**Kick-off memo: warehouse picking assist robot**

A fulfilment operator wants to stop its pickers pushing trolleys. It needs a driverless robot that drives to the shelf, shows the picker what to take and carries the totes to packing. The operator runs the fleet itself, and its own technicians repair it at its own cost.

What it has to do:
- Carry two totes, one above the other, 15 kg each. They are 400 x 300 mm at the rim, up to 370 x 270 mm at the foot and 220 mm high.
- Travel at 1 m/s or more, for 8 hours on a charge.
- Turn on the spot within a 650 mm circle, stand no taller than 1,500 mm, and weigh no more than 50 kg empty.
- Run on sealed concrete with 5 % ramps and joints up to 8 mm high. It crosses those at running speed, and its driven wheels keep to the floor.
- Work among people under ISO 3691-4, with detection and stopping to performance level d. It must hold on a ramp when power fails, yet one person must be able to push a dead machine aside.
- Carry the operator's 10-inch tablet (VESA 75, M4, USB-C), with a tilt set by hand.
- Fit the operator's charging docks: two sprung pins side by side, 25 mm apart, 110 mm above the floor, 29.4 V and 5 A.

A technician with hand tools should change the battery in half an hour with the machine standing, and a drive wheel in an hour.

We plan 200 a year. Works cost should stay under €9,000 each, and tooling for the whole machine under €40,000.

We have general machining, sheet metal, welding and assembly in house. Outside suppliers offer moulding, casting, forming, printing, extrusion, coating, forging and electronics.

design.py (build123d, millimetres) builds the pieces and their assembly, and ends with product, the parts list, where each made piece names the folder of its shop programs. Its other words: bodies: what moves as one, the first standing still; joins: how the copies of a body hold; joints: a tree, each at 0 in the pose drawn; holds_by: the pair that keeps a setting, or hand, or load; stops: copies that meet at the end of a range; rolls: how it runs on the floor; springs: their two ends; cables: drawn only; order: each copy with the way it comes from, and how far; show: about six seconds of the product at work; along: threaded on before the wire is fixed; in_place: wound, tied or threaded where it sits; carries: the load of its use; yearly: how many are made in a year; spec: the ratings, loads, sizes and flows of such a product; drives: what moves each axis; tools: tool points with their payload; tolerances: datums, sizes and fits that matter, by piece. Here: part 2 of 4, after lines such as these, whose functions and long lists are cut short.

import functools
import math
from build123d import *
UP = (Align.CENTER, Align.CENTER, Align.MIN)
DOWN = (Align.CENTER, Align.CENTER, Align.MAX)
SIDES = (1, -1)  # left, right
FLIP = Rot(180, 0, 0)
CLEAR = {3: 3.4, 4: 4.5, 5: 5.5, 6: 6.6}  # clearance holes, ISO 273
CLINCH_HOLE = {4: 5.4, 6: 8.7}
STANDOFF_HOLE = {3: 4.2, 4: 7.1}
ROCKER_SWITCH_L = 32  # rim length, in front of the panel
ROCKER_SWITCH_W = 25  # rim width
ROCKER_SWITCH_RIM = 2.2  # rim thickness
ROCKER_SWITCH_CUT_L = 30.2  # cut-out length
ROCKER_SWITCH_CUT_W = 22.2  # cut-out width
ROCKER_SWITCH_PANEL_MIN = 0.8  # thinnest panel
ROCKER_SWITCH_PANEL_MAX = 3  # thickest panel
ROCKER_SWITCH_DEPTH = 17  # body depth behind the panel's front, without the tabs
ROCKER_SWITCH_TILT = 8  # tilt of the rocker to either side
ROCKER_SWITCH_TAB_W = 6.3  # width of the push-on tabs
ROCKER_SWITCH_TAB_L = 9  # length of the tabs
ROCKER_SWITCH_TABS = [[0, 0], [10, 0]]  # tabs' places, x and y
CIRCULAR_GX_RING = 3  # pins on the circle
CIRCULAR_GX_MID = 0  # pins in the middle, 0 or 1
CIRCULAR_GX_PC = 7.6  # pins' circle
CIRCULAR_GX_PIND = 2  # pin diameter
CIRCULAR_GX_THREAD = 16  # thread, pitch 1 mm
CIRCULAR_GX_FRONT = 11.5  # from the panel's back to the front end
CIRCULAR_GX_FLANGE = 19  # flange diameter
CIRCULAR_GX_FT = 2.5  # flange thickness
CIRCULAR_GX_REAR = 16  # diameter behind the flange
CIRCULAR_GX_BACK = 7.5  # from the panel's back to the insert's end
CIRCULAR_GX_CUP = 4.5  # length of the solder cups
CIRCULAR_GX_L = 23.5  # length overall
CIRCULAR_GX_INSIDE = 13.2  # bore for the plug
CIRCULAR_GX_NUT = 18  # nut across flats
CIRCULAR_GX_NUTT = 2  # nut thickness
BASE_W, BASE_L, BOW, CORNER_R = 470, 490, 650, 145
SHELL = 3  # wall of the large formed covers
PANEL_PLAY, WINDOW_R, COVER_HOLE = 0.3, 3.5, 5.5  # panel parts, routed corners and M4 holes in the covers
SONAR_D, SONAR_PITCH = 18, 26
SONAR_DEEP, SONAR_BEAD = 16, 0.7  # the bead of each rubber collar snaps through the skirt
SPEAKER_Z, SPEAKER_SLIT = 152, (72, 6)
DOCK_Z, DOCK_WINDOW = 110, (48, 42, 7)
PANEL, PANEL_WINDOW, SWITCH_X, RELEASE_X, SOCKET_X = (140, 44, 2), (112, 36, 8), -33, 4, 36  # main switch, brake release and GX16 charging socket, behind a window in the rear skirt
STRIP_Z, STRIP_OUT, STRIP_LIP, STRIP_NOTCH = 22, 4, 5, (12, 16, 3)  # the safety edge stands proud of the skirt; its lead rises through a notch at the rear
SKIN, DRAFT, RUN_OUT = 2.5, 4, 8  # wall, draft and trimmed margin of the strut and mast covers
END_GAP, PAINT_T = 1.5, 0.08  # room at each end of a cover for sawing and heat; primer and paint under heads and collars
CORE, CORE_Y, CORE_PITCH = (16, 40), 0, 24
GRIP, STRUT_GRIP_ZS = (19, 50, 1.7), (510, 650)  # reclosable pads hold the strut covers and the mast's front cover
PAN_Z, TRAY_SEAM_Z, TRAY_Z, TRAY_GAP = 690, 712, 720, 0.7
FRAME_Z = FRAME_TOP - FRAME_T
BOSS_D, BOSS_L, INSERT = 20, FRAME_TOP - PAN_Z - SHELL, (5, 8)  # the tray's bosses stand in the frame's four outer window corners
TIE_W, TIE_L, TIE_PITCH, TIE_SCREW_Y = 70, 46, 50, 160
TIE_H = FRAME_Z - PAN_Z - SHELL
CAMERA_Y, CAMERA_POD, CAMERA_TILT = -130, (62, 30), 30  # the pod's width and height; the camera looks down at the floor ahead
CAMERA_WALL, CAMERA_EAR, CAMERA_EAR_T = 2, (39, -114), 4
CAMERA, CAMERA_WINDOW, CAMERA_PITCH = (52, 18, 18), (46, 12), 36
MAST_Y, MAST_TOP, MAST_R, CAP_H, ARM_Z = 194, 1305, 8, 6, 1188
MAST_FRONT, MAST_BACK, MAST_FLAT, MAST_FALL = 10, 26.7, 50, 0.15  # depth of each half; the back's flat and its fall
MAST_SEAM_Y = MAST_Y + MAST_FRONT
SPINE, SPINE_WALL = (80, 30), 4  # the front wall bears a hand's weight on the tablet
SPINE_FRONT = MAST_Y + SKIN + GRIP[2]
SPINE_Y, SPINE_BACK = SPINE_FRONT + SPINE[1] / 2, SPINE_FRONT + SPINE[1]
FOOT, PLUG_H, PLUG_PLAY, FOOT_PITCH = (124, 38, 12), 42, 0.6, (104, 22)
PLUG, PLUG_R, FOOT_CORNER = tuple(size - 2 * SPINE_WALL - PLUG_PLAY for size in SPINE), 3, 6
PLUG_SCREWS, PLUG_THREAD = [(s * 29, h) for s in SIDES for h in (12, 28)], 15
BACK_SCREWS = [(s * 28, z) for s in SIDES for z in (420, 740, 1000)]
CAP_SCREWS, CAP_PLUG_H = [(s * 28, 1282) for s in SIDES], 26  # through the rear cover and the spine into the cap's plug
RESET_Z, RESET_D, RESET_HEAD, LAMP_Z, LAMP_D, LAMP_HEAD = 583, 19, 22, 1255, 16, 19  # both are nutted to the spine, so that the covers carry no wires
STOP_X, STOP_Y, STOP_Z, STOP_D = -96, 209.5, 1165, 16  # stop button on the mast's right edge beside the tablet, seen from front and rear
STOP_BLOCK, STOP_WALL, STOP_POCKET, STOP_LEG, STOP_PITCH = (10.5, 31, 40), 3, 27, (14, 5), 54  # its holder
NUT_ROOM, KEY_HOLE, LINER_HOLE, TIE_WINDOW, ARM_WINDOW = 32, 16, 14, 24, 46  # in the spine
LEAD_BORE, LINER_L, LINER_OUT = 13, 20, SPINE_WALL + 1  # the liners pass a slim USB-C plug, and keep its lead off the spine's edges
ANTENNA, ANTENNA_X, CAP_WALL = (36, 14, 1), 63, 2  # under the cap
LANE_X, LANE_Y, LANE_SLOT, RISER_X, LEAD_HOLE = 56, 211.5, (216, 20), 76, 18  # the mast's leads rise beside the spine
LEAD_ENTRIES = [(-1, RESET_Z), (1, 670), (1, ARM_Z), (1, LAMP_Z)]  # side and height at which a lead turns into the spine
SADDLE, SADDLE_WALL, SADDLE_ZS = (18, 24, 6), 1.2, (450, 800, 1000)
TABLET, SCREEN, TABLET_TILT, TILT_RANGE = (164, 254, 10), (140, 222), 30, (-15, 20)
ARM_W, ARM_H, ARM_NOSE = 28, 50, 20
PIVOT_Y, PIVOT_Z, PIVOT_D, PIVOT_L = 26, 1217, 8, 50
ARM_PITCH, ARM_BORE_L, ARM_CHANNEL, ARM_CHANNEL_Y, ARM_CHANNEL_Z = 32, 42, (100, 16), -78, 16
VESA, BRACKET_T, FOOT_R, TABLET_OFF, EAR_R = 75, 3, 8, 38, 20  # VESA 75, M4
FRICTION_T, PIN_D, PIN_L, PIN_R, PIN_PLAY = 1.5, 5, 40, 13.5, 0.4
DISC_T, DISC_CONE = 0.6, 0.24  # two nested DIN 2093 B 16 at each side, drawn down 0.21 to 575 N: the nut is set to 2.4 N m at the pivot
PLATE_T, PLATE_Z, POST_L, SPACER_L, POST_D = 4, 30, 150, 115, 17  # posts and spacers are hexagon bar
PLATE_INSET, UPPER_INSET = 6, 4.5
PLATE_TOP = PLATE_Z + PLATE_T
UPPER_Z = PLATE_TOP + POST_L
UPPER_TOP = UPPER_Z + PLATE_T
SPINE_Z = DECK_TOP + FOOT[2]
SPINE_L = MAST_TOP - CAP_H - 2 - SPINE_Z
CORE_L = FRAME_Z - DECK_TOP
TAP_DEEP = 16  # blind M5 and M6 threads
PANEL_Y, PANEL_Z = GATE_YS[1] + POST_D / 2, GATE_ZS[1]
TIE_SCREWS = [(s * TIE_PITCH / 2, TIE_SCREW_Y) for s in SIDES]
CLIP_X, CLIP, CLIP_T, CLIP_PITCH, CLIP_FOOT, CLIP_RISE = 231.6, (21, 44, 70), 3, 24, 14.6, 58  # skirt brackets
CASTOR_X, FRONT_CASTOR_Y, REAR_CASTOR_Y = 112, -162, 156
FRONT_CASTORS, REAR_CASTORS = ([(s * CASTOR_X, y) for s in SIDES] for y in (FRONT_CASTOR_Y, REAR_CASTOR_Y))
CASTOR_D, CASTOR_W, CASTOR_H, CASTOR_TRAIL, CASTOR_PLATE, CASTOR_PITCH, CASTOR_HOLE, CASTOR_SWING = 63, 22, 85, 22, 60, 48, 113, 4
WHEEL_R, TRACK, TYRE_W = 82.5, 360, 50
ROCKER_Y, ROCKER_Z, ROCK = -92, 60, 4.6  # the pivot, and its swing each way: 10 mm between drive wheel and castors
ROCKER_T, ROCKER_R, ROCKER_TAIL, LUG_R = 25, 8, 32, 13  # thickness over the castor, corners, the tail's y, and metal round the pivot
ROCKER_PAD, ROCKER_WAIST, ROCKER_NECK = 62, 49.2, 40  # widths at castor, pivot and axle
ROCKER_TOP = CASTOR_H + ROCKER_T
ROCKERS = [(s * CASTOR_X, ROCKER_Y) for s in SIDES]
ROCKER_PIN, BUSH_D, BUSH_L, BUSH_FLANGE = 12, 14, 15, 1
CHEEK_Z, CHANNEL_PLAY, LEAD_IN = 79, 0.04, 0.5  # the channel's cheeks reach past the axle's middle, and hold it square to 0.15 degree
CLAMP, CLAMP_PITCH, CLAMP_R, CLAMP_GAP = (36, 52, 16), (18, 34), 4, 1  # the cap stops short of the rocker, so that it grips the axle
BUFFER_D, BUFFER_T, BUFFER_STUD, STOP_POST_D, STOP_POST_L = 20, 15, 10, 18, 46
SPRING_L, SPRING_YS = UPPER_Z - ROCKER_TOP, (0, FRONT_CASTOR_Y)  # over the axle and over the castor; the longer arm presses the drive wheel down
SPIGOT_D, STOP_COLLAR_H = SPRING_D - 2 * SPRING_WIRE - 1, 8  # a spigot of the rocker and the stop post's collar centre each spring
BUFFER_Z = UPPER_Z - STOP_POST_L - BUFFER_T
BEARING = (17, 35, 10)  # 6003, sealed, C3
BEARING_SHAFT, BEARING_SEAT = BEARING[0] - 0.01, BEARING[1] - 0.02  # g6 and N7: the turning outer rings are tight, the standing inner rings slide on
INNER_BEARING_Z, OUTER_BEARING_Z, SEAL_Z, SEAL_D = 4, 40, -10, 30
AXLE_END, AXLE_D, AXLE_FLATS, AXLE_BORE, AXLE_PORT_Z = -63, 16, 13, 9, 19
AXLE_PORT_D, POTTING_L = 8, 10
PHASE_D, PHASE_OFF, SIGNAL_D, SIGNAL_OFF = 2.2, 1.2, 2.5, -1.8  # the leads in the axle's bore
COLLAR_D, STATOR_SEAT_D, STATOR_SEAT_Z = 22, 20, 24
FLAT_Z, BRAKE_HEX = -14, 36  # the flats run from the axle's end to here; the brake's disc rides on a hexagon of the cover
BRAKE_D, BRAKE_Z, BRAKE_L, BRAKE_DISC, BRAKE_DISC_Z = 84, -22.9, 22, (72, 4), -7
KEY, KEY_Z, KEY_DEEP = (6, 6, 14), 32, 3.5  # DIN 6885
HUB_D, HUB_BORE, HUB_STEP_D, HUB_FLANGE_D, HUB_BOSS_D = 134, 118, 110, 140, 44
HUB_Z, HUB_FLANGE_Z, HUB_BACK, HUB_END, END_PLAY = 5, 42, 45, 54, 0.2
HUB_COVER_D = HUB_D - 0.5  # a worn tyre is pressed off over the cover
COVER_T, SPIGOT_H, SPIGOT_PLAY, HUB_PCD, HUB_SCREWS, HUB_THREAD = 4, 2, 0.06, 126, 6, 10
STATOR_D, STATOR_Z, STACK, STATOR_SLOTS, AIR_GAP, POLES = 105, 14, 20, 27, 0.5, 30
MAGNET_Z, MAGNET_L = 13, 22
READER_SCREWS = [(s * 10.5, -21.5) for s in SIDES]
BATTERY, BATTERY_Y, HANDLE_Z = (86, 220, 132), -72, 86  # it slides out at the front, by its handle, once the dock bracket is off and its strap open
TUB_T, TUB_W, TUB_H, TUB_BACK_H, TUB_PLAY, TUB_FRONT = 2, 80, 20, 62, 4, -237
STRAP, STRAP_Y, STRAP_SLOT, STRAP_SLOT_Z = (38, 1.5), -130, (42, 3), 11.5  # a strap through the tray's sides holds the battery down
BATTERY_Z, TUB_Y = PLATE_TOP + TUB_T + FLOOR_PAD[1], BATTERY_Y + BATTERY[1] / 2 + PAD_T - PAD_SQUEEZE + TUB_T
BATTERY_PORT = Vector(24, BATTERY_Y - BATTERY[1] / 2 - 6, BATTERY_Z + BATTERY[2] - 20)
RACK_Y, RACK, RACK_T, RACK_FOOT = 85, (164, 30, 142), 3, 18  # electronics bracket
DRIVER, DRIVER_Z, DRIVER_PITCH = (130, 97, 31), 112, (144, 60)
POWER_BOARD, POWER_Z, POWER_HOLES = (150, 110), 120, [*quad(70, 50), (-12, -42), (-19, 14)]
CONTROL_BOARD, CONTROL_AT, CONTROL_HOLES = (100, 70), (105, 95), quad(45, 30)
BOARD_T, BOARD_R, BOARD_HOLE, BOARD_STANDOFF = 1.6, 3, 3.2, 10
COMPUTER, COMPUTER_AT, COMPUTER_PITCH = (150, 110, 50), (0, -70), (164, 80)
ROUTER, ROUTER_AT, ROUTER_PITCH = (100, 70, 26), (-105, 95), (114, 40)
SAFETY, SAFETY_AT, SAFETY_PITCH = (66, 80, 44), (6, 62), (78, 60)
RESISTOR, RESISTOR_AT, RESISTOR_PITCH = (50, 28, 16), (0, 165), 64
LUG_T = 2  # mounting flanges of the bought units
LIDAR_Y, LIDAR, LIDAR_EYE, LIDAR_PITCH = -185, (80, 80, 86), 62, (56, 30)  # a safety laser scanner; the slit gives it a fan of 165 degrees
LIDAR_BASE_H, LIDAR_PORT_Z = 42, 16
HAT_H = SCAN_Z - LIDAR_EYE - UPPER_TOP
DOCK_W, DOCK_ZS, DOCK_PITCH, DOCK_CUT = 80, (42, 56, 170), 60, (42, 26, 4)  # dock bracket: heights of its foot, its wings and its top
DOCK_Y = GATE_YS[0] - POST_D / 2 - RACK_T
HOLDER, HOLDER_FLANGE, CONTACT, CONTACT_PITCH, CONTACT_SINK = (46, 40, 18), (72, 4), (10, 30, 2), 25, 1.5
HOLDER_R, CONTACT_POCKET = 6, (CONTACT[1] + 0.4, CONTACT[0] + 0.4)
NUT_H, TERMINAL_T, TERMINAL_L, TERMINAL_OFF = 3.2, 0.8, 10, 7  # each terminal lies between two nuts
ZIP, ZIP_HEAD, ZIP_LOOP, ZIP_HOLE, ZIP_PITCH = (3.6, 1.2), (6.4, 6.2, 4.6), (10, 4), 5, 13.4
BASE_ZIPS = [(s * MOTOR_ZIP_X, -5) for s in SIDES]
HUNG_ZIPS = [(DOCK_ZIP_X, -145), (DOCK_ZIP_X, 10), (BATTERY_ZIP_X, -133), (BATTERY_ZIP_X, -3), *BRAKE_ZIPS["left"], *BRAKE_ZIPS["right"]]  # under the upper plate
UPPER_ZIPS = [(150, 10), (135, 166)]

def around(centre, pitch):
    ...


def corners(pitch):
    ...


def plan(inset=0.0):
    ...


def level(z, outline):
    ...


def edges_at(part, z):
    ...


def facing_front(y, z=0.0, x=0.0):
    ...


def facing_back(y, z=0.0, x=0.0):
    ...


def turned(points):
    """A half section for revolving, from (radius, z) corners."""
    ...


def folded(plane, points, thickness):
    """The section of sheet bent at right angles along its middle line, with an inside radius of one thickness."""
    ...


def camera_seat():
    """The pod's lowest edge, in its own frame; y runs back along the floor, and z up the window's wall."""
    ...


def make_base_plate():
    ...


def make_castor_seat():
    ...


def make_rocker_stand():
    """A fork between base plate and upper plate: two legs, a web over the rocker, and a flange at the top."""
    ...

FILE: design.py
def make_tray_boss():
    with BuildPart() as boss:
        Cylinder(BOSS_D / 2, BOSS_L, align=UP)
        chamfer(boss.edges().sort_by(Axis.Z)[0], 1)
        Hole(INSERT[0] / 2)
    return boss.part


def axle_halves(stock=0.0):
    """The axle's outline from each end to its collar, with stock on the seats. The seal rides up a shallow cone."""
    end, shaft, seat, collar, lead = AXLE_D / 2, BEARING_SHAFT / 2, STATOR_SEAT_D / 2 + 0.01, COLLAR_D / 2, 0.5
    inner, outer, tip = INNER_BEARING_Z + BEARING[2], OUTER_BEARING_Z, OUTER_BEARING_Z + BEARING[2]
    return ([(end - lead, AXLE_END), (end, AXLE_END + lead), (end, SEAL_Z - 1.5), (shaft + stock, SEAL_Z + 3 * stock), (shaft + stock, inner), (collar, inner)],
            [(shaft - lead, tip), (shaft + stock, tip - lead - stock), (shaft + stock, outer), (seat - lead, outer), (seat + stock, outer - lead - stock), (seat + stock, STATOR_SEAT_Z), (collar, STATOR_SEAT_Z)])


def make_axle():
    inner, outer = axle_halves()
    with BuildPart() as axle:
        revolve(turned([(0, AXLE_END), *inner, *outer[::-1], (0, outer[0][1])]), Axis.Z)
        with Locations(Pos(0, 0, AXLE_END) * FLIP):  # way for the leads
            Hole(AXLE_BORE / 2, AXLE_PORT_Z - AXLE_END)
        with Locations(Plane.XZ * Pos(0, AXLE_PORT_Z)):
            Hole(AXLE_PORT_D / 2)
        with Locations([(0, s * (AXLE_FLATS / 2 + 2), FLAT_Z) for s in SIDES]):
            Box(AXLE_D, 4, FLAT_Z - AXLE_END, align=DOWN, mode=Mode.SUBTRACT)
        with BuildSketch(facing_back(STATOR_SEAT_D / 2 - KEY_DEEP, KEY_Z)):
            SlotOverall(KEY[2], KEY[0], rotation=90)
        extrude(amount=KEY[1], mode=Mode.SUBTRACT)
    return axle.part


def hub_outside():
    return [(HUB_D / 2 - 0.5, HUB_Z), (HUB_D / 2, HUB_Z + 0.5), (HUB_D / 2, HUB_FLANGE_Z), (HUB_FLANGE_D / 2, HUB_FLANGE_Z), (HUB_FLANGE_D / 2, HUB_BACK),
            (HUB_BOSS_D / 2 + 4, HUB_BACK), (HUB_BOSS_D / 2 - 2, HUB_END)]


def hub_inside():
    seat, floor, shoulder = BEARING_SEAT / 2, OUTER_BEARING_Z + BEARING[2] + END_PLAY, MAGNET_Z + MAGNET_L
    return [(HUB_BORE / 2 + 0.5, HUB_Z), (HUB_BORE / 2, HUB_Z + 0.5), (HUB_BORE / 2, shoulder), (HUB_STEP_D / 2, shoulder), (HUB_STEP_D / 2, OUTER_BEARING_Z),
            (seat + 0.5, OUTER_BEARING_Z), (seat, OUTER_BEARING_Z + 0.5), (seat, floor), (SEAL_D / 2, floor), (SEAL_D / 2, floor + 1)]


def make_hub():
    with BuildPart() as hub:
        revolve(turned([*hub_outside(), (0, HUB_END), (0, hub_inside()[-1][1]), *hub_inside()[::-1]]), Axis.Z)
        with Locations(Pos(0, 0, HUB_Z) * FLIP):
            with PolarLocations(HUB_PCD / 2, HUB_SCREWS):
                Hole(2, HUB_THREAD)
    return hub.part


def cover_motor_side():
    spigot, top = (HUB_BORE - SPIGOT_PLAY) / 2, INNER_BEARING_Z + BEARING[2]
    return [(HUB_BOSS_D / 2 - 0.5, top), (HUB_BOSS_D / 2, top - 0.5), (HUB_BOSS_D / 2, top - 4), (HUB_BOSS_D / 2 + 3, top - 4), (HUB_BOSS_D / 2 + 3, HUB_Z + SPIGOT_H),
            (spigot - 0.5, HUB_Z + SPIGOT_H), (spigot, HUB_Z + SPIGOT_H - 0.5), (spigot, HUB_Z), (HUB_COVER_D / 2, HUB_Z)]


def cover_air_side():
    return [(HUB_BOSS_D / 2 - 5, SEAL_Z), (HUB_BOSS_D / 2 - 1, SEAL_Z + 2), (HUB_BOSS_D / 2 - 1, HUB_Z - COVER_T), (HUB_COVER_D / 2, HUB_Z - COVER_T)]


def cover_bore():
    seat, top = BEARING_SEAT / 2, INNER_BEARING_Z + BEARING[2]
    return [(seat + 0.5, top), (seat, top - 0.5), (seat, INNER_BEARING_Z), (SEAL_D / 2, INNER_BEARING_Z), (SEAL_D / 2, SEAL_Z + 0.8), (SEAL_D / 2 + 0.4, SEAL_Z)]


def make_hub_cover():
    with BuildPart() as cover:
        revolve(turned([*cover_motor_side(), *cover_air_side()[::-1], *cover_bore()[::-1]]), Axis.Z)
        with BuildSketch():
            Circle(HUB_BOSS_D / 2)
            RegularPolygon(BRAKE_HEX / 2, 6, major_radius=False, mode=Mode.SUBTRACT)
        extrude(amount=SEAL_Z, mode=Mode.SUBTRACT)
        with PolarLocations(HUB_PCD / 2, HUB_SCREWS):
            Hole(CLEAR[4] / 2)
    return cover.part


# ---------------------------------------------------------------- milled and sawn pieces


def rocker_outline():
    """From above, about the axle's middle."""
    pad = ROCKER_PAD / 2
    steps = [(pad, FRONT_CASTOR_Y - pad), (pad, FRONT_CASTOR_Y + pad), (ROCKER_WAIST / 2, FRONT_CASTOR_Y + pad + 14), (ROCKER_WAIST / 2, ROCKER_Y + 18), (ROCKER_NECK / 2, ROCKER_Y + 26), (ROCKER_NECK / 2, ROCKER_TAIL)]
    with BuildSketch() as outline:
        Polygon(*steps, *((-x, y) for x, y in reversed(steps)), align=None)
        fillet(outline.vertices().filter_by_position(Axis.Y, steps[1][1], steps[-2][1]), 1.5 * ROCKER_R)
        fillet(outline.vertices().group_by(Axis.Y)[0] + outline.vertices().group_by(Axis.Y)[-1], ROCKER_R / 2)
    return outline.sketch


def rocker_taps():
    """The clamp's holes and the castor's, each with the z of their face."""
    return [(corners(CLAMP_PITCH), CHEEK_Z - CASTOR_H), (around((0, FRONT_CASTOR_Y), (CASTOR_PITCH, CASTOR_PITCH)), 0)]


def spigot_height(y):
    """The spigot at y meets its buffer's outer edge at the end of the rocker's swing."""
    arm, swing = abs(y - ROCKER_Y) + BUFFER_D / 2, math.radians(ROCK)
    return round(ROCKER_Z + (BUFFER_Z - ROCKER_Z) * math.cos(swing) - arm * math.sin(swing) - ROCKER_TOP, 1)


def axle_channel():
    """From the side, open below, with a lead-in at its mouth."""
    half, mouth, floor = (AXLE_D + CHANNEL_PLAY) / 2, CHEEK_Z - CASTOR_H, WHEEL_R + AXLE_FLATS / 2 - CASTOR_H
    with BuildSketch(Plane.YZ) as channel:
        Polygon((0, mouth), (half + LEAD_IN, mouth), (half, mouth + LEAD_IN), (half, floor), (0, floor), align=None)
        mirror(about=Plane.YZ)
    return channel.sketch


def make_rocker():
    """z = 0 is the castor's face. A lug reaches down to the pivot, and two spigots stand on top."""
    pivot, cheeks = ROCKER_Z - CASTOR_H, CHEEK_Z - CASTOR_H
    with BuildPart() as rocker:
        extrude(level(ROCKER_T, rocker_outline()), ROCKER_T - pivot + LUG_R, dir=(0, 0, -1))
        for side, z, edge in ((-1, 0, Align.MAX), (1, cheeks, Align.MIN)):
            with Locations((0, ROCKER_Y + side * LUG_R, z)):
                Box(2 * ROCKER_PAD, BASE_L, CASTOR_H, align=(Align.CENTER, edge, Align.MAX), mode=Mode.SUBTRACT)
        extrude(axle_channel(), ROCKER_PAD, both=True, mode=Mode.SUBTRACT)
        for y in SPRING_YS:
            with Locations((0, y, ROCKER_T)):
                Cylinder(SPIGOT_D / 2, spigot_height(y), align=UP)
            chamfer(edges_at(rocker, ROCKER_T + spigot_height(y)), LEAD_IN)
        for spots, z in rocker_taps():
            with Locations(at(spots, z, FLIP)):
                Hole(3, TAP_DEEP)
        with Locations([Pos(s * ROCKER_WAIST / 2, ROCKER_Y, pivot) * Rot(0, s * 90, 0) for s in SIDES]):
            CounterSinkHole(BUSH_D / 2, BUSH_D / 2 + LEAD_IN, ROCKER_WAIST, counter_sink_angle=90)
    return rocker.part


def clamp_channel():
    """Its depth."""
    return CHEEK_Z - CLAMP_GAP - WHEEL_R + AXLE_FLATS / 2


def make_axle_clamp():
    with BuildPart() as clamp:
        with BuildSketch():
            RectangleRounded(*CLAMP[:2], CLAMP_R)
            with GridLocations(*CLAMP_PITCH, 2, 2):
                Circle(CLEAR[6] / 2, mode=Mode.SUBTRACT)
        extrude(amount=CLAMP[2])
        with Locations((0, 0, CLAMP[2])):
            Box(CLAMP[0], AXLE_D + 0.2, clamp_channel(), align=DOWN, mode=Mode.SUBTRACT)
    return clamp.part


def make_strut_core():
    with BuildPart() as core:
        Box(*CORE, CORE_L, align=UP)
        for end, d in ((FLIP, 6), (Pos(0, 0, CORE_L), 5)):
            with Locations(end):
                with GridLocations(0, CORE_PITCH, 1, 2):
                    Hole(d / 2, TAP_DEEP)
    return core.part


def spine_holes():
    """Side (1 the back wall, -1 the front), x, height above the floor, diameter; 4 is a tapped M4. A window faces each nut, screw and liner."""
    tie, tie_xs = FRAME_Z - TIE_H / 2, [s * TIE_PITCH / 2 for s in SIDES]
    front = [*((x, tie, CLEAR[6]) for x in tie_xs), *((0, ARM_Z + s * ARM_PITCH / 2, CLEAR[6]) for s in SIDES), (0, tie, LINER_HOLE), (0, ARM_Z, LINER_HOLE),
             (0, RESET_Z, RESET_D + PANEL_PLAY), (0, LAMP_Z, NUT_ROOM)]
    back = [*((x, tie, KEY_HOLE) for x in tie_xs), (0, tie, TIE_WINDOW), (0, ARM_Z, ARM_WINDOW), (0, RESET_Z, NUT_ROOM), (0, LAMP_Z, LAMP_D + PANEL_PLAY),
            *((x, SPINE_Z + h, CLEAR[6]) for x, h in PLUG_SCREWS), *((x, z, 4) for x, z in BACK_SCREWS), *((x, z, CLEAR[4]) for x, z in CAP_SCREWS)]
    return [(-1, *hole) for hole in front] + [(1, *hole) for hole in back]


def spine_side_holes():
    """Side (1 the left wall), y from the middle, height above the floor, diameter; 4 is a tapped M4."""
    return [(s, 0, z, LEAD_HOLE) for s, z in LEAD_ENTRIES] + [(-1, STOP_Y - SPINE_Y, STOP_Z + s * STOP_PITCH / 2, 4) for s in SIDES]


def make_mast_spine():
    with BuildPart() as spine:
        with BuildSketch():
            Rectangle(*SPINE)
            offset(amount=-SPINE_WALL, mode=Mode.SUBTRACT)
        extrude(amount=SPINE_L)
        for side, x, z, d in spine_holes():
            with Locations((facing_back if side > 0 else facing_front)(side * SPINE[1] / 2, z - SPINE_Z, x)):
                Cylinder(d / 2, SPINE_WALL, align=DOWN, mode=Mode.SUBTRACT)
        for side, y, z, d in spine_side_holes():
            with Locations(Pos(side * SPINE[0] / 2, y, z - SPINE_Z) * Rot(0, side * 90, 0)):
                Cylinder(d / 2, SPINE_WALL, align=DOWN, mode=Mode.SUBTRACT)
    return spine.part


def make_mast_foot():
    with BuildPart() as foot:
        with BuildSketch():
            RectangleRounded(*FOOT[:2], FOOT_CORNER)
            with GridLocations(*FOOT_PITCH, 2, 2):
                Circle(3, mode=Mode.SUBTRACT)
        extrude(amount=FOOT[2])
        with BuildSketch(Plane.XY.offset(FOOT[2])):
            with Locations((0, PLUG_PLAY / 2)):  # against the spine's back wall, where the screws draw it
                RectangleRounded(*PLUG, PLUG_R)
        extrude(amount=PLUG_H)
        chamfer(edges_at(foot, FOOT[2] + PLUG_H), 1)
        with Locations([facing_back((PLUG[1] + PLUG_PLAY) / 2, FOOT[2] + h, x) for x, h in PLUG_SCREWS]):
            Hole(3, PLUG_THREAD)
    return foot.part


def make_tray_tie():
    with BuildPart() as tie:
        Box(TIE_W, TIE_L, TIE_H, align=(Align.CENTER, Align.MAX, Align.CENTER))
        with Locations(facing_back(0)):
            Hole(LEAD_BORE / 2)
            with GridLocations(TIE_PITCH, 0, 2, 1):
                Hole(3, TAP_DEEP)
        with Locations([(x, y - SPINE_FRONT) for x, y in TIE_SCREWS]):
            Hole(2.5)
    return tie.part


def arm_profile():
    """The tablet arm from the side, about the middle of its root."""
    nose = Vector(PIVOT_Y - SPINE_FRONT, PIVOT_Z - ARM_Z)
    with BuildSketch() as side:
        with BuildLine():
            ends = []
            for s in SIDES:
                heel = Vector(-2 * SKIN, s * ARM_H / 2)
                turn = math.degrees(math.acos(ARM_NOSE / (heel - nose).length))
                ends.append(nose + (heel - nose).normalized().rotate(Axis.Z, s * turn) * ARM_NOSE)
                Polyline((0, 0), (0, heel.Y), heel, ends[-1])
            ThreePointArc(ends[0], nose - Vector(ARM_NOSE, 0), ends[1])
        make_face()
    return side.sketch


def arm_holes():
    """Place and diameter of the pivot's running fit and the stop pin's press fit."""
    return [((y - SPINE_FRONT, z - ARM_Z), d) for (y, z), d in (((PIVOT_Y, PIVOT_Z), PIVOT_D + 0.05), (stop_pin_at(), PIN_D - 0.02))]


def stop_pin_at():
    middle = math.radians(TABLET_TILT - sum(TILT_RANGE) / 2)
    return PIVOT_Y + PIN_R * math.cos(middle), PIVOT_Z - PIN_R * math.sin(middle)


def make_tablet_arm():
    with BuildPart() as arm:
        extrude(Plane.YZ * arm_profile(), ARM_W / 2, both=True)
        with Locations(Plane.YZ):
            for spot, d in arm_holes():
                with Locations(spot):
                    Hole(d / 2)
        with BuildSketch(Plane.XY.offset(ARM_CHANNEL_Z)):  # way for the tablet's lead
            with Locations((0, ARM_CHANNEL_Y)):
                SlotOverall(*ARM_CHANNEL, rotation=90)
        extrude(amount=-ARM_H, mode=Mode.SUBTRACT)
        with Locations(facing_back(0)):
            Hole(LEAD_BORE / 2, ARM_BORE_L)
            with GridLocations(0, ARM_PITCH, 1, 2):
                Hole(3, TAP_DEEP)
    return arm.part


def make_contact_holder():
    w, h, deep = HOLDER
    with BuildPart() as holder:
        with BuildSketch():
            RectangleRounded(HOLDER_FLANGE[0], h, HOLDER_R)
            with GridLocations(DOCK_PITCH, 0, 2, 1):
                Circle(CLEAR[4] / 2, mode=Mode.SUBTRACT)
        extrude(amount=HOLDER_FLANGE[1])
        with BuildSketch():
            RectangleRounded(w, h, HOLDER_R)
        extrude(amount=deep)
        with BuildSketch(Plane.XY.offset(deep)):
            with GridLocations(CONTACT_PITCH, 0, 2, 1):
                SlotOverall(*CONTACT_POCKET, rotation=90)
        extrude(amount=-CONTACT_SINK, mode=Mode.SUBTRACT)
        with GridLocations(CONTACT_PITCH, 0, 2, 1):
            Hole(CLEAR[4] / 2)
    return holder.part


# ---------------------------------------------------------------- bought: fasteners


def ring(outside, bore, height, z=0.0):
    with BuildPart() as part:
        with BuildSketch(Plane.XY.offset(z)):
            Circle(outside / 2)
            Circle(bore / 2, mode=Mode.SUBTRACT)
        extrude(amount=height)
    return part.part


def socket_screw(head, d, length, key):
    """head: the corners of its half section, from the shank round to the top."""
    with BuildPart() as screw:
        revolve(turned([(0, -length), (0.4 * d, -length), (d / 2, 0.1 * d - length), *head, (0, head[-1][1])]), Axis.Z)
        with BuildSketch(Plane.XY.offset(head[-1][1])):
            RegularPolygon(key / 2, 6, major_radius=False)
        extrude(amount=-0.35 * d, mode=Mode.SUBTRACT)
    return screw.part


def make_button_screw(d, length):  # ISO 7380
    r, h, key = {3: (2.85, 1.65, 2), 4: (3.8, 2.2, 2.5), 6: (5.25, 3.3, 4)}[d]
    return socket_screw([(d / 2, 0), (r, 0), (r, 0.15 * h), (0.85 * r, 0.6 * h), (0.52 * r, h)], d, length, key)


def make_cap_screw(d, length):  # ISO 4762
    r, key = {4: (3.5, 3), 6: (5, 5)}[d]
    return socket_screw([(d / 2, 0), (r, 0), (r, 0.9 * d), (0.9 * r, d)], d, length, key)


def make_countersunk_screw():  # ISO 10642 M5 x 16
    return socket_screw([(2.5, -3.1), (5.6, 0)], 5, 16, 3)


def make_shoulder_screw(d, l):  # ISO 7379, from the shoulder's end
    thread, run, neck, relief, head, h, key = {8: (6, 11, 4.58, 2.6, 13, 5.5, 4), 12: (10, 16, 7.91, 3, 18, 8, 6)}[d]
    r, edge = d / 2, 0.03 * d
    with BuildPart() as screw:
        revolve(turned([(0, -run), (0.4 * thread, -run), (thread / 2, 0.1 * thread - run), (thread / 2, -relief), (neck / 2, -relief), (neck / 2, 0), (r - edge, 0), (r, edge), (r, l),
                        (head / 2, l), (head / 2, l + h - 0.5), (head / 2 - 0.5, l + h), (0, l + h)]), Axis.Z)
        with BuildSketch(Plane.XY.offset(l + h)):
            RegularPolygon(key / 2, 6, major_radius=False)
        extrude(amount=-0.6 * h, mode=Mode.SUBTRACT)
    return screw.part


def make_nut(d, flats, height):
    with BuildPart() as nut:
        with BuildSketch():
            RegularPolygon(flats / 2, 6, major_radius=False)
            Circle(d / 2, mode=Mode.SUBTRACT)
        extrude(amount=height)
    return nut.part


def make_clinch_nut(d):
    outside, height = {4: (7.9, 2), 6: (11, 4)}[d]
    with BuildPart() as nut:
        Cylinder(outside / 2, height, align=UP)
        Cylinder(CLINCH_HOLE[d] / 2, 0.9, align=DOWN)
        Hole(d / 2)
    return nut.part


def make_pin(d, length):
    with BuildPart() as pin:
        Cylinder(d / 2, length, align=UP)
        chamfer(pin.edges().filter_by(GeomType.CIRCLE), 0.1 * d)
    return pin.part


def make_disc_spring():  # DIN 2093 B 16, as fitted
    with BuildPart() as disc:
        revolve(turned([(8, 0), (8, DISC_T), (4.1, DISC_T + DISC_CONE), (4.1, DISC_CONE)]), Axis.Z)
    return disc.part


def make_key():
    with BuildPart() as key:
        with BuildSketch():
            SlotOverall(KEY[2], KEY[0])
        extrude(amount=KEY[1])
        chamfer(edges_at(key, 0) + edges_at(key, KEY[1]), 0.3)
    return key.part


def make_ring_terminal():
    with BuildPart() as terminal:
        with BuildSketch():
            with Locations((0, 2.5)):
                SlotCenterToCenter(5, 8, rotation=90)
            Circle(2.15, mode=Mode.SUBTRACT)
        extrude(amount=TERMINAL_T)
        with Locations((0, TERMINAL_OFF, 0)):
            Cylinder(2.2, TERMINAL_L, align=UP)
    return terminal.part


def make_grommet(hole, bore, panel):
    """A flange under z = 0, and a tapered nose that is pushed through the panel."""
    r, wall, lip = hole / 2, (hole - bore) / 2, 2
    with BuildPart() as grommet:
        revolve(turned([(bore / 2, -lip), (r + wall, -lip), (r + wall, 0), (r, 0), (r, panel), (r + wall / 2, panel), (r - 0.4, panel + lip), (bore / 2, panel + lip)]), Axis.Z)
        fillet(grommet.edges().filter_by(GeomType.CIRCLE).group_by(SortBy.RADIUS)[0], 0.75 * lip)
    return grommet.part

def make_cable_tie():
    """Round a wall under z = 0 and the leads that lie on it along y."""
    (width, t), (span, rise) = ZIP, ZIP_LOOP
    with BuildPart() as tie:
        with BuildSketch(Plane.XZ):
            with Locations((0, (rise - PLATE_T) / 2)):
                RectangleRounded(span + 2 * t, rise + PLATE_T + 2 * t, t + 0.3)
                Rectangle(span, rise + PLATE_T, mode=Mode.SUBTRACT)
        extrude(amount=width / 2, both=True)
        with Locations((0, 0, -PLATE_T)):
            Box(*ZIP_HEAD, align=DOWN)
    return tie.part


def make_cover_grip():
    with BuildPart() as pads:
        Box(*GRIP, align=UP)
    return pads.part


def make_cable_saddle():
    """On an adhesive foot, for leads along y."""
    (width, height, band), t = SADDLE, SADDLE_WALL
    with BuildPart() as saddle:
        Box(width, width, t, align=UP)
        with BuildSketch(Plane.XZ):
            with Locations((0, height / 2)):
                RectangleRounded(width, height, t)
                Rectangle(width - 2 * t, height - 2 * t, mode=Mode.SUBTRACT)
        extrude(amount=band / 2, both=True)
    return saddle.part


# ---------------------------------------------------------------- bought: running gear


def make_bush():
    r = ROCKER_PIN / 2 + 0.03
    with BuildPart() as bush:
        revolve(turned([(r, BUSH_FLANGE), (r, BUSH_FLANGE - BUSH_L), (BUSH_D / 2 - 0.4, BUSH_FLANGE - BUSH_L), (BUSH_D / 2, 2 - BUSH_L), (BUSH_D / 2, 0), (10, 0), (10, BUSH_FLANGE)]), Axis.Z)
    return bush.part


def make_buffer():
    with BuildPart() as buffer:
        Cylinder(BUFFER_D / 2, BUFFER_T, align=DOWN)
        Cylinder(3, BUFFER_STUD, align=UP)
    return buffer.part


def make_brake():
    """Magnet body with a flatted bore, armature and outer plate."""
    r, top, disc_r, under, over, bore = BRAKE_D / 2, BRAKE_Z + BRAKE_L, BRAKE_DISC[0] / 2 + 1, BRAKE_DISC_Z - 0.15, BRAKE_DISC_Z + BRAKE_DISC[1] + 0.15, HUB_BOSS_D / 2 + 1
    with BuildPart() as brake:
        revolve(turned([(0, BRAKE_Z), (r - 1, BRAKE_Z), (r, BRAKE_Z + 1), (r, top), (bore, top), (bore, over), (disc_r, over), (disc_r, under), (bore, under),
                        (bore, SEAL_Z - 2), (AXLE_D / 2 + 1, SEAL_Z - 2), (AXLE_D / 2 + 1, FLAT_Z), (0, FLAT_Z)]), Axis.Z)
        with BuildSketch(Plane.XY.offset(BRAKE_Z)):
            Circle(AXLE_D / 2 + 0.04)
            Rectangle(2 * AXLE_D, AXLE_FLATS + 0.08, mode=Mode.INTERSECT)
        extrude(amount=BRAKE_L, mode=Mode.SUBTRACT)
        with Locations((0, r, BRAKE_Z + 6)):  # outlet of its lead
            Box(8, 6, 8)
    return brake.part


def make_brake_disc():
    with BuildPart() as disc:
        with BuildSketch(Plane.XY.offset(BRAKE_DISC_Z)):
            Circle(BRAKE_DISC[0] / 2)
            RegularPolygon(BRAKE_HEX / 2 + 0.08, 6, major_radius=False, mode=Mode.SUBTRACT)
        extrude(amount=BRAKE_DISC[1])
    return disc.part


def make_shaft_seal():
    r, outside = BEARING[0] / 2, SEAL_D / 2
    with BuildPart() as seal:
        revolve(turned([(outside - 0.4, 0), (outside, 0.7), (outside, 6.3), (outside - 0.4, 7), (outside - 1.8, 7), (outside - 1.8, 2), (r + 2.2, 2), (r + 2.4, 6.6), (r + 1.6, 6.6), (r, 5), (r + 1.5, 0)]), Axis.Z)
    return seal.part


def make_potting():
    with BuildPart() as potting:
        with BuildSketch(Plane.XY.offset(AXLE_END)):
            Circle(AXLE_BORE / 2 - 0.02)
            with Locations((0, PHASE_OFF)):
                SlotCenterToCenter(2 * PHASE_D + 0.2, PHASE_D, mode=Mode.SUBTRACT)
            with Locations((0, SIGNAL_OFF)):
                Circle(SIGNAL_D / 2, mode=Mode.SUBTRACT)
        extrude(amount=POTTING_L)
    return potting.part


@functools.cache
def make_stator():
    web = STATOR_SEAT_Z
    with BuildPart() as stator:
        with BuildSketch(Plane.XY.offset(STATOR_Z)):
            Circle(STATOR_D / 2)
            with PolarLocations(42.5, STATOR_SLOTS):
                Trapezoid(7, 15, 83.5, rotation=90, mode=Mode.SUBTRACT)
            with PolarLocations(STATOR_D / 2 - 1, STATOR_SLOTS):
                Rectangle(4, 2, mode=Mode.SUBTRACT)
            Circle(30, mode=Mode.SUBTRACT)
        extrude(amount=STACK)
        with Locations((0, 0, web)):  # steel spider and its keyed hub
            Cylinder(31, 4, align=UP)
            Cylinder(16, 15, align=UP)
            Hole(STATOR_SEAT_D / 2)
            Box(KEY[0], STATOR_SEAT_D / 2 + 2.8, 40, align=(Align.CENTER, Align.MIN, Align.CENTER), mode=Mode.SUBTRACT)
        with Locations(READER_SCREWS):
            Hole(1.5)
    return stator.part


def make_winding():
    with BuildPart() as winding:
        for z in (STATOR_Z - 4, STATOR_Z + STACK):
            add(ring(98, 72, 4, z))
        fillet(edges_at(winding, STATOR_Z - 4) + edges_at(winding, STATOR_Z + STACK + 4), 3)
        with BuildSketch(Plane.XY.offset(STATOR_Z)):
            with PolarLocations(42.5, STATOR_SLOTS):
                Trapezoid(6, 12, 83.5, rotation=90)
        extrude(amount=STACK)
    return winding.part


def make_magnet_ring():
    bore = STATOR_D + 2 * AIR_GAP
    with BuildPart() as rotor:
        with BuildSketch(Plane.XY.offset(MAGNET_Z)):
            Circle(HUB_BORE / 2 - 0.03)
            Circle(bore / 2, mode=Mode.SUBTRACT)
            with PolarLocations(bore / 2, POLES):
                Rectangle(6, 1.5, mode=Mode.SUBTRACT)
        extrude(amount=MAGNET_L)
    return rotor.part


def make_encoder_reader():
    with BuildPart() as reader:
        with Locations((0, READER_SCREWS[0][1], STATOR_SEAT_Z)):
            Box(28, 7, LUG_T, align=DOWN)
            with Locations((0, -2)):
                Box(12, 11, 9, align=DOWN)
        with Locations(READER_SCREWS):
            Hole(CLEAR[3] / 2)
    return reader.part


def make_tyre():
    r, lip = HUB_D / 2, HUB_FLANGE_D / 2 + 0.5
    with BuildPart() as tyre:
        revolve(turned([(lip, 0), (WHEEL_R, 0), (WHEEL_R, TYRE_W), (lip, TYRE_W), (lip, HUB_FLANGE_Z), (r, HUB_FLANGE_Z), (r, HUB_Z), (lip, HUB_Z)]), Axis.Z)
        fillet(tyre.edges().filter_by(GeomType.CIRCLE).group_by(SortBy.RADIUS)[-1], 7)
        for z in (15, 33):  # tread grooves
            add(ring(2 * WHEEL_R + 2, 2 * WHEEL_R - 4, 2, z), mode=Mode.SUBTRACT)
    return tyre.part


CASTOR_AXLE = Location((0, CASTOR_TRAIL, CASTOR_D / 2 - CASTOR_H), (0, 90, 0))


def make_castor_plate():
    with BuildPart() as plate:
        with BuildSketch():
            RectangleRounded(CASTOR_PLATE, CASTOR_PLATE, 5)
            with GridLocations(CASTOR_PITCH, CASTOR_PITCH, 2, 2):
                Circle(CLEAR[6] / 2, mode=Mode.SUBTRACT)
        extrude(amount=-2)
        revolve(turned([(0, -2), (14.5, -2), (18.5, -5.9), (4, -5.9), (4, -12.2), (6, -12.2), (4, -14), (0, -14)]), Axis.Z)  # upper race and king pin
    return plate.part


def make_castor_fork():
    inside = CASTOR_W + 5
    with BuildPart() as fork:
        extrude(folded(Plane.XZ, [(-inside / 2 - 1, -CASTOR_H), (-inside / 2 - 1, -11), (inside / 2 + 1, -11), (inside / 2 + 1, -CASTOR_H)], 2), CASTOR_D, both=True)
        with BuildSketch(Plane.YZ):
            Polygon((-20, -9), (-20, -18), (CASTOR_TRAIL - 6, CASTOR_D / 2 - CASTOR_H - 8), (CASTOR_TRAIL + 8, CASTOR_D / 2 - CASTOR_H - 8), (CASTOR_TRAIL + 8, -40), (20, -9), align=None)
            fillet(vertices().group_by(Axis.Y)[0], 6)
        extrude(amount=CASTOR_D, both=True, mode=Mode.INTERSECT)
        with Locations((0, 0, -10)):  # lower race
            Cone(20, 18.5, 4, align=UP)
        Cylinder(4.1, 40, mode=Mode.SUBTRACT)
        with Locations(CASTOR_AXLE):
            Cylinder(3, inside + 4)
            for s in SIDES:
                with Locations((0, 0, s * (inside / 2 + 3.5))):
                    Cylinder(5, 3)
    return fork.part


def make_castor_wheel():
    with BuildPart() as wheel:
        with Locations(CASTOR_AXLE):
            Cylinder(CASTOR_D / 2, CASTOR_W)
        fillet(wheel.edges().filter_by(GeomType.CIRCLE), 5)
        with Locations(CASTOR_AXLE):
            with Locations([(0, 0, s * CASTOR_W / 2) for s in SIDES]):
                Cylinder(CASTOR_D / 3, 10, mode=Mode.SUBTRACT)
            Cylinder(8, CASTOR_W + 4.6)
            Cylinder(3.1, 2 * CASTOR_W, mode=Mode.SUBTRACT)
    return wheel.part


def make_edge_strip():
    with BuildPart() as strip:
        extrude(plan(-STRIP_OUT), PLATE_TOP - STRIP_Z)
        fillet(strip.edges().filter_by(Plane.XY), 3)
        extrude(plan(PLATE_INSET + STRIP_LIP), PLATE_TOP - STRIP_Z, mode=Mode.SUBTRACT)
        extrude(level(PLATE_Z - STRIP_Z, plan(PLATE_INSET)), PLATE_T, mode=Mode.SUBTRACT)
        with Locations((0, BASE_L / 2 - PLATE_INSET - 3.5, 4)):  # outlet of its lead
            Cylinder(3, PLATE_TOP - STRIP_Z - 4, align=UP)
    return strip.part


# ---------------------------------------------------------------- bought: electrics


def make_battery():
    with BuildPart() as battery:
        Box(*BATTERY, align=UP)
        fillet(battery.edges(), 4)
        with Locations(BATTERY_PORT - (0, BATTERY_Y, BATTERY_Z)):  # power and CAN sockets
            Box(28, 12, 12, align=(Align.CENTER, Align.MIN, Align.CENTER))
        with BuildSketch(Plane.XY.offset(HANDLE_Z - BATTERY_Z)):  # the handle stops a pack that is put in backward against the tray's back wall
            with Locations((0, -BATTERY[1] / 2)):
                RectangleRounded(70, 44, 8)
                RectangleRounded(64, 38, 5, mode=Mode.SUBTRACT)
        extrude(amount=10)
    return battery.part


def make_battery_strap():
    """Over the pack; each end goes out through its slot in the tray, and back onto itself. z = 0 is the tray's underside."""
    (width, t), side, top = STRAP, BATTERY[0] / 2, BATTERY_Z + BATTERY[2] - PLATE_TOP
    wall, slot = (BATTERY[0] + TUB_PLAY) / 2 + TUB_T, STRAP_SLOT_Z + STRAP_SLOT[1] / 2
    with BuildPart() as strap:
        with BuildSketch(Plane.XZ) as section:
            Polygon((0, top), (side, top), (side, slot - t), (wall + t, slot - t), (wall + t, TUB_H + t), (side + 2 * t, TUB_H + 10), (side + 2 * t, TUB_H + 70),
                    (side + t, TUB_H + 70), (side + t, top + t), (0, top + t), align=None)
            for corner, radius in (((side, top), 4), ((side + t, top + t), 4 + t)):
                fillet(section.vertices().sort_by_distance(corner)[0], radius)
            Polygon((side + t, slot), (wall, slot), (wall, TUB_H), (side + t, TUB_H + 8), align=None, mode=Mode.SUBTRACT)
            mirror(about=Plane.YZ)
        extrude(amount=width / 2, both=True)
    return strap.part


def boxed_unit(size, pitch, ports, fins=0):
    """A metal case on a flange with four screw holes; ports: (x, y, z, along x, along y, height) of its sockets."""
    w, l, h = size
    with BuildPart() as unit:
        with BuildSketch():
            RectangleRounded(pitch[0] + 12, l, 3)
            with GridLocations(*pitch, 2, 2):
                Circle(CLEAR[4] / 2, mode=Mode.SUBTRACT)
        extrude(amount=LUG_T)
        with BuildSketch():
            RectangleRounded(w, l, 3)
        extrude(amount=h)
        if fins:
            with Locations((0, 0, h)):
                with GridLocations((w - 16) / fins, 0, fins, 1):
                    Box((w - 16) / fins - 2.5, l, 7, align=DOWN, mode=Mode.SUBTRACT)
        for x, y, z, *block in ports:
            with Locations((x, y, z)):
                Box(*block)
    return unit.part


def make_motor_driver():
    w, l, h = DRIVER
    ends = [(s * w / 2, y, 18, 10, 18, 12) for s in SIDES for y in (14, -10)] + [(-w / 2, 41, 18, 10, 12, 12)]
    return boxed_unit(DRIVER, DRIVER_PITCH, ends + [(x, l / 2, 18, 18, 8, 12) for x in (-40, -15, 15, 40)], 12)


def make_computer():
    return boxed_unit(COMPUTER, COMPUTER_PITCH, [(x, s * COMPUTER[1] / 2, 22, 15, 6, 12) for s, xs in ((1, (-55, -33, -11, 11, 33)), (-1, (-55, 55))) for x in xs], 16)


def make_router():
    return boxed_unit(ROUTER, ROUTER_PITCH, [(x, s * ROUTER[1] / 2, 15, 12, 6, 11) for s, xs in ((1, (-25, 0, 25)), (-1, (20,))) for x in xs])


def make_safety_relay():
    w, l, h = SAFETY
    return boxed_unit(SAFETY, SAFETY_PITCH, [(x, l / 2, z, 16, 6, 11) for x, z in ((-16, 20), (12, 20), (-16, 34))] + [(x, 12, h, 14, 10, 8) for x in (-20, -2, 16)])


def make_brake_resistor():
    with BuildPart() as resistor:
        with BuildSketch():
            SlotCenterToCenter(RESISTOR_PITCH, 12)
            with GridLocations(RESISTOR_PITCH, 0, 2, 1):
                Circle(CLEAR[4] / 2, mode=Mode.SUBTRACT)
        extrude(amount=LUG_T)
        Box(*RESISTOR, align=UP)
        chamfer(resistor.edges().filter_by(Axis.X).group_by(Axis.Z)[-1], 6)
    return resistor.part


def make_lidar():
    w, l, h = LIDAR
    with BuildPart() as lidar:
        with BuildSketch():
            RectangleRounded(w, l, 8)
        extrude(amount=LIDAR_BASE_H)
        Cylinder(w / 2 - 4, h, align=UP)
        fillet(edges_at(lidar, h), 4)
        with Locations(Plane.YZ * Pos(0, LIDAR_PORT_Z)):  # M12 sockets: supply and safety outputs at the left, Ethernet at the right
            Cylinder(6, w + 8)
        with Locations(FLIP):
            with GridLocations(*LIDAR_PITCH, 2, 2):
                Hole(2, 8)
    return lidar.part


def make_sonar():
    with BuildPart() as sonar:
        with BuildSketch(Plane.XY.offset(-SHELL - 0.5)):
            SlotCenterToCenter(SONAR_PITCH, SONAR_D + 2)
        extrude(amount=SHELL + 0.5 - SONAR_DEEP)
        with Locations([(s * SONAR_PITCH / 2, 0, PAINT_T) for s in SIDES]):
            Cylinder(SONAR_D / 2, SHELL + 1, align=DOWN)
            Cone(SONAR_D / 2 + SONAR_BEAD, SONAR_D / 2 - 0.2, 1.2, align=UP)
            Cylinder(SONAR_D / 2 - 2, 2, align=UP, mode=Mode.SUBTRACT)
    return sonar.part


def make_depth_camera():
    w, l, h = CAMERA
    with BuildPart() as camera:
        Box(w, l, h, align=UP)
        fillet(camera.edges().filter_by(Axis.Y), 3)
        with Locations([facing_front(-l / 2, h / 2, x) for x in (-16, 0, 16)]):
            Hole(3.5, 1)
        with Locations(FLIP):
            with GridLocations(CAMERA_PITCH, 0, 2, 1):
                Hole(1.5, 8)
    return camera.part


def make_speaker():
    with BuildPart() as speaker:
        with BuildSketch():
            SlotCenterToCenter(DOCK_PITCH, 11)
            with GridLocations(DOCK_PITCH, 0, 2, 1):
                Circle(CLEAR[4] / 2, mode=Mode.SUBTRACT)
        extrude(amount=LUG_T)
        with BuildSketch():
            RectangleRounded(50, 26, 5)
        extrude(amount=14)
        with BuildSketch(Plane.XY.offset(14)):
            SlotOverall(42, 20)
        extrude(amount=-1.5, mode=Mode.SUBTRACT)
    return speaker.part


def make_antenna():
    with BuildPart() as antenna:
        Box(*ANTENNA, align=UP)
        Box(8, 5, 4, align=UP)
    return antenna.part


def make_panel_part(d, head, rise, deep, face=0.0):
    """A threaded barrel with a collar on the panel's front; face: a dished button."""
    with BuildPart() as part:
        Cylinder(head / 2, rise, align=UP)
        chamfer(edges_at(part, rise), 0.8)
        Cylinder(d / 2, 12, align=DOWN)
        Cylinder(d / 2 - 1.5, deep, align=DOWN)
        if face:
            with Locations((0, 0, rise)):
                Hole(face / 2, 0.8)
    return part.part


def make_rocker_switch_housing():
    with BuildPart() as housing:
        with Locations((0, 0, ROCKER_SWITCH_RIM / 2)):
            Box(ROCKER_SWITCH_L, ROCKER_SWITCH_W, ROCKER_SWITCH_RIM)
        fillet(housing.edges().filter_by(Axis.Z), 1)
        chamfer(housing.faces().sort_by(Axis.Z)[-1].edges(), 0.5)
        with Locations((0, 0, -ROCKER_SWITCH_DEPTH / 2)):
            Box(ROCKER_SWITCH_CUT_L - 0.3, ROCKER_SWITCH_CUT_W - 0.3, ROCKER_SWITCH_DEPTH)
        with BuildSketch(Plane.XZ):  # snap wedges at both ends; their slopes take every panel thickness
            end = ROCKER_SWITCH_CUT_L / 2 - 0.2
            Polygon((end, -ROCKER_SWITCH_PANEL_MIN), (end + 0.75, -ROCKER_SWITCH_PANEL_MAX - 0.4), (end, -ROCKER_SWITCH_DEPTH * 0.65), align=None)
            mirror(about=Plane.YZ)
        extrude(amount=ROCKER_SWITCH_CUT_W * 0.22, both=True)
        with Locations((0, 0, -2.5 - ROCKER_SWITCH_L / 10)):  # well for the rocker
            Box(ROCKER_SWITCH_CUT_L - 2.3, ROCKER_SWITCH_CUT_W - 1.7, ROCKER_SWITCH_L, align=(Align.CENTER, Align.CENTER, Align.MIN), mode=Mode.SUBTRACT)
        with Locations(Location((0, 0, ROCKER_SWITCH_RIM / 2), (90, 0, 0))):
            Cylinder(0.65, ROCKER_SWITCH_CUT_W - 0.8, mode=Mode.SUBTRACT)  # the rocker's pivots snap in here
        with Locations(*[(x, y, -ROCKER_SWITCH_DEPTH - ROCKER_SWITCH_TAB_L / 2) for x, y in ROCKER_SWITCH_TABS]):
            Box(0.8, ROCKER_SWITCH_TAB_W, ROCKER_SWITCH_TAB_L)
        with Locations(*[Location((x, y, -ROCKER_SWITCH_DEPTH - ROCKER_SWITCH_TAB_L * 0.6), (0, 90, 0)) for x, y in ROCKER_SWITCH_TABS]):
            Cylinder(ROCKER_SWITCH_TAB_W / 7, 2, mode=Mode.SUBTRACT)
    return housing.part


def make_rocker_switch_rocker():
    r, slope = ROCKER_SWITCH_CUT_L / 2 - 1.3, math.tan(math.radians(ROCKER_SWITCH_TILT))
    top = ROCKER_SWITCH_RIM / 2 + 0.3  # height of the V's bottom above the pivot
    with BuildPart() as level:
        with BuildSketch(Plane.XZ):
            Circle(r)
            Polygon((0, top), (r, top + r * slope), (r, -2), (-r, -2), (-r, top + r * slope), align=None, mode=Mode.INTERSECT)
        extrude(amount=ROCKER_SWITCH_CUT_W / 2 - 1, both=True)
        with Locations(Location((0, 0, 0), (90, 0, 0))):
            Cylinder(0.6, ROCKER_SWITCH_CUT_W - 0.9)
        with BuildSketch(Plane(Location((0.55 * r, 0, top + 0.55 * r * slope), (0, -ROCKER_SWITCH_TILT, 0)))):
            Rectangle(r * 0.4, 0.6)  # I: on
        extrude(amount=-0.2, mode=Mode.SUBTRACT)
        with BuildSketch(Plane(Location((-0.55 * r, 0, top + 0.55 * r * slope), (0, ROCKER_SWITCH_TILT, 0)))):
            Circle(r * 0.2)  # O: off
            Circle(r * 0.2 - 0.5, mode=Mode.SUBTRACT)
        extrude(amount=-0.2, mode=Mode.SUBTRACT)
    with BuildPart() as rocker:
        with Locations(Location((0, 0, ROCKER_SWITCH_RIM / 2), (0, -ROCKER_SWITCH_TILT, 0))):
            add(level.part)
    return rocker.part


def make_circular_gx_shell():
    with BuildPart() as shell:
        with BuildSketch(Plane.XY.offset(-CIRCULAR_GX_BACK)):
            Circle(CIRCULAR_GX_REAR / 2)
        extrude(amount=CIRCULAR_GX_BACK)
        with BuildSketch(Plane.XY.offset(-CIRCULAR_GX_FT)):
            Circle(CIRCULAR_GX_FLANGE / 2)
        extrude(amount=CIRCULAR_GX_FT)
        with BuildSketch():
            Circle(CIRCULAR_GX_THREAD / 2)
        extrude(amount=CIRCULAR_GX_FRONT)
        chamfer(shell.faces().sort_by(Axis.Z)[-1].edges(), 0.4)
        Cylinder(CIRCULAR_GX_INSIDE / 2, 3 * CIRCULAR_GX_L, mode=Mode.SUBTRACT)
        with Locations((0, CIRCULAR_GX_INSIDE / 2, 0)):  # the slot for the plug's key
            Box(2.2, 1.2, CIRCULAR_GX_FRONT + 1, align=(Align.CENTER, Align.CENTER, Align.MIN), mode=Mode.SUBTRACT)
    return shell.part


def make_circular_gx_insert():
    with BuildPart() as insert:
        with Locations((0, 0, -CIRCULAR_GX_BACK)):
            Cylinder(CIRCULAR_GX_INSIDE / 2 - 0.03, CIRCULAR_GX_BACK + 1, align=(Align.CENTER, Align.CENTER, Align.MIN))
        with PolarLocations(CIRCULAR_GX_PC / 2, CIRCULAR_GX_RING, start_angle=90 + 180 / CIRCULAR_GX_RING):
            Cylinder(CIRCULAR_GX_PIND / 2 + 0.03, 3 * CIRCULAR_GX_L, mode=Mode.SUBTRACT)
        if CIRCULAR_GX_MID:
            Cylinder(CIRCULAR_GX_PIND / 2 + 0.03, 3 * CIRCULAR_GX_L, mode=Mode.SUBTRACT)
    return insert.part


def make_circular_gx_pins():
    with BuildPart() as pins:
        with BuildSketch(Plane.XY.offset(-CIRCULAR_GX_BACK - CIRCULAR_GX_CUP)) as ends:
            with PolarLocations(CIRCULAR_GX_PC / 2, CIRCULAR_GX_RING, start_angle=90 + 180 / CIRCULAR_GX_RING):
                Circle(CIRCULAR_GX_PIND / 2)
            if CIRCULAR_GX_MID:
                Circle(CIRCULAR_GX_PIND / 2)
        extrude(amount=CIRCULAR_GX_L - 2)
        chamfer(pins.faces().group_by(Axis.Z)[-1].edges(), 0.2 * CIRCULAR_GX_PIND)
        with BuildSketch(Plane.XY.offset(-CIRCULAR_GX_BACK - CIRCULAR_GX_CUP)):  # hollow ends for the solder
            with PolarLocations(CIRCULAR_GX_PC / 2, CIRCULAR_GX_RING, start_angle=90 + 180 / CIRCULAR_GX_RING):
                Circle(0.32 * CIRCULAR_GX_PIND)
            if CIRCULAR_GX_MID:
                Circle(0.32 * CIRCULAR_GX_PIND)
        extrude(amount=CIRCULAR_GX_CUP - 0.5, mode=Mode.SUBTRACT)
    return pins.part


def make_circular_gx_nut():
    with BuildPart() as nut:
        with BuildSketch(Plane.XY.offset(2)):
            RegularPolygon(CIRCULAR_GX_NUT / 2, 6, major_radius=False)
            Circle(CIRCULAR_GX_THREAD / 2 + 0.04, mode=Mode.SUBTRACT)
        extrude(amount=CIRCULAR_GX_NUTT)
    return nut.part


def make_stop_head():
    with BuildPart() as head:
        with Locations((0, 0, 8)):
            Cylinder(15, 14, align=UP)
        fillet(edges_at(head, 22), 7)
        Cylinder(6.5, 8, align=UP)
    return head.part


def make_tablet():
    w, l, t = TABLET
    with BuildPart() as tablet:
        with BuildSketch():
            RectangleRounded(w, l, 8)
        extrude(amount=t)
        fillet(edges_at(tablet, 0), 3)
        with BuildSketch(Plane.XY.offset(t)):
            Rectangle(SCREEN[0] + 2, SCREEN[1] + 2)
        extrude(amount=-0.8, mode=Mode.SUBTRACT)
        with Locations((0, -70, 0)):  # USB-C socket
            Box(16, 10, 5, align=DOWN)
        with Locations(FLIP):
            with GridLocations(VESA, VESA, 2, 2):
                Hole(2, 7)
    return tablet.part


def make_tablet_screen():
    with BuildPart() as screen:
        Box(*SCREEN, 0.8, align=DOWN)
    return screen.part


# ---------------------------------------------------------------- places


def at(spots, z, turn=Location()):
    return [Pos(x, y, z) * turn for x, y in spots]


def on(plane, spots, z=0.0, turn=Location()):
    return [plane.location * place for place in at(spots, z, turn)]


def beside(side, x, y, z):
    """On a face at x that looks to that side."""
    return Plane((x, y, z), (0, 1, 0), (side, 0, 0)).location


HANDS = [Rot(0, 0, 0), Rot(0, 0, 180)]  # the right motor is the left one turned round
WHEELS = [hand * Plane(((TRACK - TYRE_W) / 2, 0, WHEEL_R), (0, 1, 0), (1, 0, 0)).location for hand in HANDS]
ROCKER_SIDES = [Pos(x, y, ROCKER_Z) * Rot(0, s * 90, 0) for s, (x, y) in zip(SIDES, ROCKERS)]  # on each pivot, z outward
CLAMP_Z = CHEEK_Z - CLAMP_GAP - CLAMP[2]
CLIPS = [Pos(0, 0, z) * hand * Pos(CLIP_X, 0) * Rot(0, 0, -90) for z in (PLATE_TOP, UPPER_TOP) for hand in HANDS]
SKIRT_SCREW_X = BASE_W / 2 - (CLIP_PITCH / 2 - 3.8) ** 2 / (2 * BOW)
FRONT_CASTOR_SCREWS, REAR_CASTOR_SCREWS = ([spot for castor in pair for spot in around(castor, (CASTOR_PITCH, CASTOR_PITCH))] for pair in (FRONT_CASTORS, REAR_CASTORS))
DRIVER_FACE, POWER_FACE = facing_front(RACK_Y, DRIVER_Z), facing_back(RACK_Y + BOARD_STANDOFF, POWER_Z)
CONTROL_FACE = Plane((*CONTROL_AT, UPPER_Z + BOARD_STANDOFF))
DOCK_FACE, SPEAKER_FACE = facing_front(DOCK_Y, DOCK_Z), facing_front(DOCK_Y, SPEAKER_Z)
DOCK_HOLES, STUDS = ([(s * pitch / 2, 0) for s in SIDES] for pitch in (DOCK_PITCH, CONTACT_PITCH))
CONTACT_FACE = HOLDER[2] - CONTACT_SINK + CONTACT[2]
UNDER_PAN = PAN_Z - PAINT_T
CAMERA_SEAT = Pos(0, CAMERA_Y, UNDER_PAN) * camera_seat() * Pos(0, CAMERA_WALL + CAMERA[1] / 2, CAMERA_WALL)
MAST_BACK_Y = MAST_SEAM_Y + MAST_BACK + PAINT_T
RESET, LAMP = facing_front(SPINE_FRONT, RESET_Z).location, facing_back(SPINE_BACK, LAMP_Z).location
STOP = Pos(STOP_X, STOP_Y, STOP_Z) * Rot(0, -90, 0)
PANEL_FACE = facing_back(PANEL_Y, PANEL_Z)
SWITCH, SOCKET = Plane(PANEL_FACE.location * Pos(SWITCH_X, 0, PANEL[2])), Plane(PANEL_FACE.location * Pos(SOCKET_X, 0))
RELEASE = Plane(PANEL_FACE.location * Pos(RELEASE_X, 0, PANEL[2]))
LIDAR_Z = UPPER_TOP + HAT_H
ZIPS = at(BASE_ZIPS, PLATE_TOP) + at(HUNG_ZIPS, UPPER_Z, FLIP) + at(UPPER_ZIPS, UPPER_TOP)
TILT = Plane(Pos(0, PIVOT_Y, PIVOT_Z) * Rot(90 - TABLET_TILT, 0, 0))
PIVOT = [Pos(0, PIVOT_Y, PIVOT_Z) * Rot(0, s * 90, 0) for s in SIDES]

if __name__ == "__main__":
    m3x6, m3x8, m4x6, m4x8, m4x10, m4x12, m6x10, m6x16 = (make_button_screw(*size) for size in ((3, 6), (3, 8), (4, 6), (4, 8), (4, 10), (4, 12), (6, 10), (6, 16)))
    liner, insert = ring(LEAD_BORE - 0.1, LEAD_BORE - 2, LINER_L, LINER_OUT - LINER_L), ring(INSERT[0], 4, INSERT[1], -INSERT[1])
    nut4, nut6, standoff3, standoff4 = make_clinch_nut(4), make_clinch_nut(6), ring(STANDOFF_HOLE[3], 3, BOARD_STANDOFF), ring(STANDOFF_HOLE[4], 4, BOSS_L)
    bearing_places = [wheel * Pos(0, 0, z) for wheel in WHEELS for z in (INNER_BEARING_Z, OUTER_BEARING_Z + END_PLAY)]
    hub_circle = [Rot(0, 0, 360 * k / HUB_SCREWS) * Pos(HUB_PCD / 2, 0, HUB_Z - COVER_T) * FLIP for k in range(HUB_SCREWS)]

    def copies(piece, places):
        return [place * piece for place in places]

    assembly = Compound(children=[
        Pos(0, 0, PLATE_Z) * make_base_plate(),  # Base plate-1
        *copies(make_castor_seat(), at(REAR_CASTORS, PLATE_TOP)),  # Castor seat
        *copies(make_rocker_stand(), at(ROCKERS, PLATE_TOP)),  # Rocker stand
